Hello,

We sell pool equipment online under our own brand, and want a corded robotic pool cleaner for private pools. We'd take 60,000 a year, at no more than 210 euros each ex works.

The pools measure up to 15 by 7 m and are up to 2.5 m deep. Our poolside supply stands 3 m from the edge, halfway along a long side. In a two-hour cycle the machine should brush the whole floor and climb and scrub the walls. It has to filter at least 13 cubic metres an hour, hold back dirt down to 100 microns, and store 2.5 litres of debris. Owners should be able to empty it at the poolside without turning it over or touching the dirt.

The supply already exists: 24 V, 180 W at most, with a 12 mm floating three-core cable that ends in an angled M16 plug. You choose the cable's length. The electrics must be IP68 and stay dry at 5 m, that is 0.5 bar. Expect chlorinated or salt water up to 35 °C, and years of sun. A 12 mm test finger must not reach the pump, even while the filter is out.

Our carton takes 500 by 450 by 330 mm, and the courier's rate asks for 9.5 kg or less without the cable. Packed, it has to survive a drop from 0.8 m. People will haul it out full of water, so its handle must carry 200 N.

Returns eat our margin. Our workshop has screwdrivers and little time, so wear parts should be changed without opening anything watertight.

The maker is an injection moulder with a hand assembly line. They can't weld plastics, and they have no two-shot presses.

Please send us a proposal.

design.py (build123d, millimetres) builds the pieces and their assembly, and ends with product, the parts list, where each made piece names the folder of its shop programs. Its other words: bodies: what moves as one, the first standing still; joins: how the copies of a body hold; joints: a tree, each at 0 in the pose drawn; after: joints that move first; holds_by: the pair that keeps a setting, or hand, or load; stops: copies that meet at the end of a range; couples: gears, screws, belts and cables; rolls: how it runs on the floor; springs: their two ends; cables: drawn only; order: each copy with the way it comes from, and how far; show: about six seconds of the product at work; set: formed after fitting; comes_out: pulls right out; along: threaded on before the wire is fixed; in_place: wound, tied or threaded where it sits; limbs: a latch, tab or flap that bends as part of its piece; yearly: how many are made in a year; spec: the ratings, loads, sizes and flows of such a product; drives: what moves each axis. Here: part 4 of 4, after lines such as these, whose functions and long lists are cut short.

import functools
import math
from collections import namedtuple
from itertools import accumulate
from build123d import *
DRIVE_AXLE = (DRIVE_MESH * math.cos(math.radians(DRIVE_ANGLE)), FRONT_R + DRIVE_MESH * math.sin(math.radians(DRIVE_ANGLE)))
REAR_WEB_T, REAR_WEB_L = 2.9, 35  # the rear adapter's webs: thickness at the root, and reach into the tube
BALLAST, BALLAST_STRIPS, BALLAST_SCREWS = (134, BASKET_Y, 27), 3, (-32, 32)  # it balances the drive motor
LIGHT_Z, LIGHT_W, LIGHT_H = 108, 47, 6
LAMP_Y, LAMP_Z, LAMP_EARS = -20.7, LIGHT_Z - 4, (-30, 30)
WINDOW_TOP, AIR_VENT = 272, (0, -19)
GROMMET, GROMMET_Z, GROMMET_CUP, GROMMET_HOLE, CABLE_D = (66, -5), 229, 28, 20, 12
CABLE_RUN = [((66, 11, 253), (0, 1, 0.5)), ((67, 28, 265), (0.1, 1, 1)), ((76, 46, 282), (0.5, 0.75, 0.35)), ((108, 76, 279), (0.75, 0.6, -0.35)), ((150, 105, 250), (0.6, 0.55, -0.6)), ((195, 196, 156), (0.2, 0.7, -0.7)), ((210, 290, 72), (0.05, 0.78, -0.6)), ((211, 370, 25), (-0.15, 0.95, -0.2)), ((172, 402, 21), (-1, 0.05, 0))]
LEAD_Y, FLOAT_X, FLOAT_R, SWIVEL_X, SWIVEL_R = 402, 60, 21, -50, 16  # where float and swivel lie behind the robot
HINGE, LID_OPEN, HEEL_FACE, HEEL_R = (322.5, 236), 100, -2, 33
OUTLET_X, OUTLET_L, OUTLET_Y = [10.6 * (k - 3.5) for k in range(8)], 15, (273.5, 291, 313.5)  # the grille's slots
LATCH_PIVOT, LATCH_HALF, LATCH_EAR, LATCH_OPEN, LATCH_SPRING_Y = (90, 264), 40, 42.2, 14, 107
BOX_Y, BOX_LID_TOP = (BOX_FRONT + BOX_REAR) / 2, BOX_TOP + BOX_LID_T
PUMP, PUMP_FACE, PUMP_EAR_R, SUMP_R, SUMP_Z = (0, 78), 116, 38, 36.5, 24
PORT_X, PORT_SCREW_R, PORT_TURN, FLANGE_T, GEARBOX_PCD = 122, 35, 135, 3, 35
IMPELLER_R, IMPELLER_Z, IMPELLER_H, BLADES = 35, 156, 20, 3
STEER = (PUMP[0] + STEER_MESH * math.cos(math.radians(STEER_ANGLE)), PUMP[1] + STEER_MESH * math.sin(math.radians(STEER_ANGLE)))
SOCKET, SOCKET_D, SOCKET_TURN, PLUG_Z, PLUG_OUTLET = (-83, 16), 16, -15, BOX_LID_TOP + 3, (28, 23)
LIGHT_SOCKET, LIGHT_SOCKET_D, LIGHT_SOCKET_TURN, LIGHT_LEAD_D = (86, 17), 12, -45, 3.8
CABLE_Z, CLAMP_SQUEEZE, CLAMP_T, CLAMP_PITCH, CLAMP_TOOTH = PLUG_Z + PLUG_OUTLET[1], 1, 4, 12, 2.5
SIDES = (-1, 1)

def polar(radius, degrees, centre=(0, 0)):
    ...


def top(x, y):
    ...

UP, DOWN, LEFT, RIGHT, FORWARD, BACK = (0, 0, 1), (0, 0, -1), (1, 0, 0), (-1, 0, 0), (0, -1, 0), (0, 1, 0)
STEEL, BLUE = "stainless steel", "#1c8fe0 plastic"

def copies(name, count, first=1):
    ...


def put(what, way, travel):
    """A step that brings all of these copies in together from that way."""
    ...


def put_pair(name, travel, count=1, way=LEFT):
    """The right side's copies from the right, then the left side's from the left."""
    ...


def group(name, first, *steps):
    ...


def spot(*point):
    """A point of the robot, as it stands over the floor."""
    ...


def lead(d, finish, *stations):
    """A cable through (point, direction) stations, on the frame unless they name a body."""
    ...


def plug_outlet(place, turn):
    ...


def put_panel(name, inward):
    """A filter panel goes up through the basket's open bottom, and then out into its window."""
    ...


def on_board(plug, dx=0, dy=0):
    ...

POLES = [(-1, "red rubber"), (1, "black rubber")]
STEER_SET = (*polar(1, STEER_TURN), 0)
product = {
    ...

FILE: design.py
    # Rails: 24 V, 7.5 A from the poolside supply, whose switch stops all drives, through swivel, plug and socket to J1 and the fuse;
    # the supply cuts out above 7.5 A, and so clears a jam or a short; the 8 A fuse backs it up, and runs at 74% of its rating.
    # The microcontroller ramps the pump up while the tracks stand, so that their peaks don't add.
    # 5 V, 0.3 A and 3.3 V, 0.1 A from the board's regulators. The third core carries the supply's signals to the microcontroller.
    # Pump motor (4.5 A): switch Q1 with its shunt, J2. Drive motor (1.2 A): bridge U4, which limits it to 2.7 A, J3.
    # Steering motor (0.2 A): bridge U5, which limits it to 0.22 A at the end stops, J4; a four-core lead from J4 takes 3.3 V to its encoder and two signals back.
    # Light bar (40 mA): switch Q2, J5, through its own socket and plug. The gyroscope U6 is on the board. No motor has a brake.
    # The leads from the box's lid lie in loops, long enough to be plugged into the board while the lid is held 105 above its seat.
    "cables": [
        lead(CABLE_D, BLUE, plug_outlet(SOCKET, SOCKET_TURN), *(((side * (CLAMP_PITCH + 3), SOCKET[1], CABLE_Z), LEFT) for side in SIDES), ((*GROMMET, 205), UP), ((*GROMMET, GROMMET_Z + 2), UP), *CABLE_RUN, ((FLOAT_X + 35, LEAD_Y, FLOAT_R), RIGHT, "float"), ((FLOAT_X - 35, LEAD_Y, FLOAT_R), RIGHT, "float"), ((SWIVEL_X + 55, LEAD_Y, SWIVEL_R), RIGHT)),
        lead(CABLE_D, BLUE, ((SWIVEL_X - 45, LEAD_Y, SWIVEL_R), RIGHT), ((SWIVEL_X - 110, LEAD_Y, CABLE_D / 2), RIGHT)),  # it runs on 17 m to the supply
        lead(4, "black rubber", ((*SOCKET, BOX_LID_TOP - 15), DOWN), ((-66, 7, 110), (1, -0.2, -0.1)), ((-20, 6, 106), LEFT), ((48, 10, 104), LEFT), ((78, 32, 104), (0.3, 1, 0)), ((72, 60, 105), (-1, 0.2, 0)), on_board("supply")),
        *(lead(2.4, colour, ((*polar(31.5, 6 * pole - 8, PUMP), 98), LEFT), ((66, 104, 96 + 1.5 * pole), (0.7, 1, 0)), ((94, 106, 96 + 1.5 * pole), (0.7, -1, 0)), ((76, 66, 98 + 1.5 * pole), (-1, -0.7, 0)), on_board("pump", 0, 2 * pole)) for pole, colour in POLES),
        *(lead(1.8, colour, ((95 - PORT_X, DRIVE_AXLE[0] - 12, DRIVE_AXLE[1] + 3 * pole), LEFT), ((10, 14, 90 + pole), LEFT), ((58, 15, 92 + pole), LEFT), on_board("drive", 1.25 * pole)) for pole, colour in POLES),
        *(lead(1.2, colour, ((*polar(12.2, 20 + 8 * pole, STEER), PUMP_FACE - 24), LEFT), ((60, 56, 112 + pole), (1, 0.7, 0.3)), ((98, 84, 114 + pole), BACK), ((72, 112, 114 + pole), RIGHT), on_board("deflector", 0, pole + 3)) for pole, colour in POLES),
        lead(2.6, "white rubber", ((*polar(11, -5, STEER), PUMP_FACE - 46), (1, 0, 1.5)), ((54, 48, 104), (0.3, 1, 1)), ((90, 76, 120), (0.4, 1, 0)), ((72, 102, 120), RIGHT), on_board("deflector", 0, -2)),
        lead(2.6, "black rubber", ((*LIGHT_SOCKET, BOX_LID_TOP - 15), DOWN), ((101, 34, 104), (0.2, 1, -0.2)), ((103, 88, 104), BACK), ((94, 98, 106), RIGHT), ((86, 56, 108), FORWARD), on_board("light")),
        lead(LIGHT_LEAD_D, "black rubber", plug_outlet(LIGHT_SOCKET, LIGHT_SOCKET_TURN), ((108, -11, 151), (-0.6, -1, -0.7)), ((84, -18, 143), (-1, -0.2, -0.4)), ((62, -21.5, 128), (-1, 0, -0.7)), ((LIGHT_W / 2 + 1.5, LAMP_Y, LAMP_Z + 7), (-1, 0, -0.3))),
    ],
    "order": [
        {"put": ["Chassis-1"]},
        *put("Skirt-1", DOWN, 20), *put("Drain flap-1", BACK, 20),
        *(step for strip in copies("Ballast", BALLAST_STRIPS) for step in put(strip, UP, 140)), *put(copies("Ballast screw", 2), UP, 150), *put(copies("Basket spring", 4), UP, 150),
        *group("track motor", "Drive flange-1", put("Drive seal-1", RIGHT, 25), put("Flange ring-1", LEFT, 15), put(["Drive motor-1", "Drive shaft-1"], LEFT, 45), put(copies("Gearbox screw", 4), RIGHT, 35)),
        *group("steering drive", "Deflector shaft-1", put(["Steering motor-1", "Steering output-1"], DOWN, 15), put("Set screw-1", STEER_SET, 25)),

        *group(
            "unit lid", "Box lid-1", put(["Pump seal-1", "Steering seal-1"], UP, 40), put(["Socket ring-1", "Light socket ring-1"], UP, 40), put(["Socket-1", "Light socket-1"], UP, 50), put(["Socket nut-1", "Light socket nut-1"], DOWN, 20),
            put("@steering drive", DOWN, 125), put(copies("Steering screw", 2), DOWN, 60), put(["Pump motor-1", "Pump shaft-1"], DOWN, 110), put(copies("Pump screw", 4), DOWN, 100),
        ),
        *group(
            "motor unit", "Motor box-1", put("Desiccant-1", UP, 70), put("Board-1", UP, 60), put(copies("Board screw", 4), UP, 70), put("@track motor", RIGHT, 110), put(copies("Flange screw", 2), RIGHT, 40),
            [{"put": ["Gap filler-1"], "in_place": "poured"}], put("Lid ring-1", UP, 10), put("@unit lid", UP, 105), put(copies("Box screw", 10), UP, 120), put("Impeller-1", UP, 80), put("Impeller screw-1", UP, 70), put("Shroud-1", UP, 85),
            put("Deflector-1", UP, 55), put("Manifold-1", UP, 80), put(copies("Manifold screw", 4), UP, 100), put("Deflector gear-1", UP, 20), put("Deflector screw-1", UP, 25),
            put("Deflector pinion-1", UP, 20), put("Washer-1", UP, 10), put("Shaft screw-1", UP, 15),
        ),
        *put("@motor unit", UP, 140), *put(copies("Foot screw", 4), DOWN, 60), *put("Light bar-1", UP, 140), *put(copies("Light screw", 2), UP, 140), *put("Light plug-1", UP, 110),
        *group("right end", "Right holder-1", put("Brush bush-1", LEFT, 20)),
        *group("left end", "Left holder-1", put("Brush bush-2", RIGHT, 20)),
        *group("front roller", "Front tube-1", put("Front brush-1", LEFT, 260), put_pair("Front adapter", 25), put("@right end", RIGHT, 45), put("@left end", LEFT, 45)),
        *put("@front roller", DOWN, 90), *put_pair("Holder screw", 50, 2),
        *group("back roller", "Rear tube-1", put("Rear brush-1", LEFT, 300), put_pair("Rear adapter", REAR_WEB_L + 5)),
        *put("@back roller", BACK, 70), *put_pair("Rear sleeve", 35), *put_pair("Rear wheel", 30), *put_pair("Wheel screw", 30),
        *put("Drive bush-1", RIGHT, 35), *put("Drive pinion-1", RIGHT, 50), *put("Washer-2", RIGHT, 45), *put("Pinion screw-1", RIGHT, 45), *put("Brush gear-1", RIGHT, 25), *put("Gear screw-1", RIGHT, 25),
        *put_pair("Wheel bush", 35), *put_pair("Front wheel", 35), *put_pair("Wheel disc", 20), *put_pair("Disc screw", 30),
        *({"put": [track], "in_place": "wound"} for track in copies("Track", 2)),  # endless, and stretched over the wheels' flanges
        # The plug goes down through the deck's well; the cable is laid into the pump cover's slot and the split grommet closed round it. The top then slides along the cable.
        *group("top", "Shell-1", put("Light window-1", FORWARD, 15), put("Deck-1", UP, 25), group("cable cover", "Pump cover-1", put("Grommet-1", UP, 60), put("Top float-1", DOWN, 30)), put("@cable cover", DOWN, 200), put(copies("Deck screw", 4), DOWN, 190)),
        *put("Plug-1", UP, 110), *put("Cable clamp-1", UP, 90), *put(copies("Clamp screw", 2), UP, 90),
        *put("@top", UP, 170), *put_pair("Shell screw", 60, 2), *put("Right accent-1", RIGHT, 70), *put("Left accent-1", LEFT, 70),
        *group("right side", "Right cover-1", put("Float-1", LEFT, 55)), *put("@right side", RIGHT, 60),
        *group("left side", "Left cover-1", put("Float-2", RIGHT, 55)), *put("@left side", LEFT, 60),
        *({"group": f"{kind.lower()} filter {k}", "steps": [{"put": [f"{kind} mesh-{k}"]}, {"put": [f"{kind} panel-{k}"], "from": list(UP), "travel": 160}]} for kind in ("Long", "Short") for k in (1, 2)),
        *group("door", "Basket door-1", put("Inlet flap-1", UP, 10)),
        *group(
            "filter", "Basket-1", put_panel("@short filter 1", RIGHT), put_panel("@short filter 2", LEFT), put_panel("@long filter 1", BACK), put_panel("@long filter 2", FORWARD),
            put("@door", DOWN, 40), put_pair("Door pin", 30, 1, BACK), put("Basket handle-1", UP, 20), put_pair("Handle pin", 20, 1, BACK), put("Inner basket-1", UP, 210),
        ),
        *put("@filter", UP, 270),
        *group("hatch", "Lid liner-1", put("Latch spring-1", UP, 50), put("Latch-1", UP, 50), put_pair("Latch pin", 20), put("Lid-1", UP, 50), put(copies("Liner screw", 4), DOWN, 60)),
        *put("@hatch", UP, 60), *put_pair("Lid pin", 110),
        *put("Cable float-1", UP, 50), *put(["Swivel case-1", "Swivel rotor-1"], UP, 50),
    ],
    "show": [
        {"move": {"right wheel": 240, "impeller": 1440}, "seconds": 1.6, "steady": True, "light": True},
        {"move": {"deflector": 90, "impeller": 2160, "swivel": 90}, "seconds": 0.8},
        {"move": {"deflector": 0, "right wheel": 0, "impeller": 3600}, "seconds": 1.4},
        {"move": {"latch": LATCH_OPEN}, "seconds": 0.3},
        {"move": {"lid": LID_OPEN}, "seconds": 0.9},
        {"move": {"basket handle": 90}, "seconds": 0.4},
        {"move": {"basket": 260}, "seconds": 1},
    ],
    "spec": {
        "size": [None, 402.3, 295.6],
        "grams": 8130, "volts": 24, "watts": 180, "ip": 68,
        "loads": [
            {"on": "Shell-1", "newtons": 200, "way": list(UP), "at": spot(0, -6, WINDOW_TOP + 2)},  # lifted by its handle, full of water
            {"in": "Motor box-1", "bar": 0.5},  # 5 m deep
        ],
        "flows": [{"of": "water", "bar": 0.05, "in": spot(PUMP[0] + 22, PUMP[1], IMPELLER_Z - 1), "out": spot(OUTLET_X[3], OUTLET_Y[0], top(OUTLET_X[3], OUTLET_Y[0]) - 1.5), "open": {"deflector": 0}, "bore": 6}],
    },
}
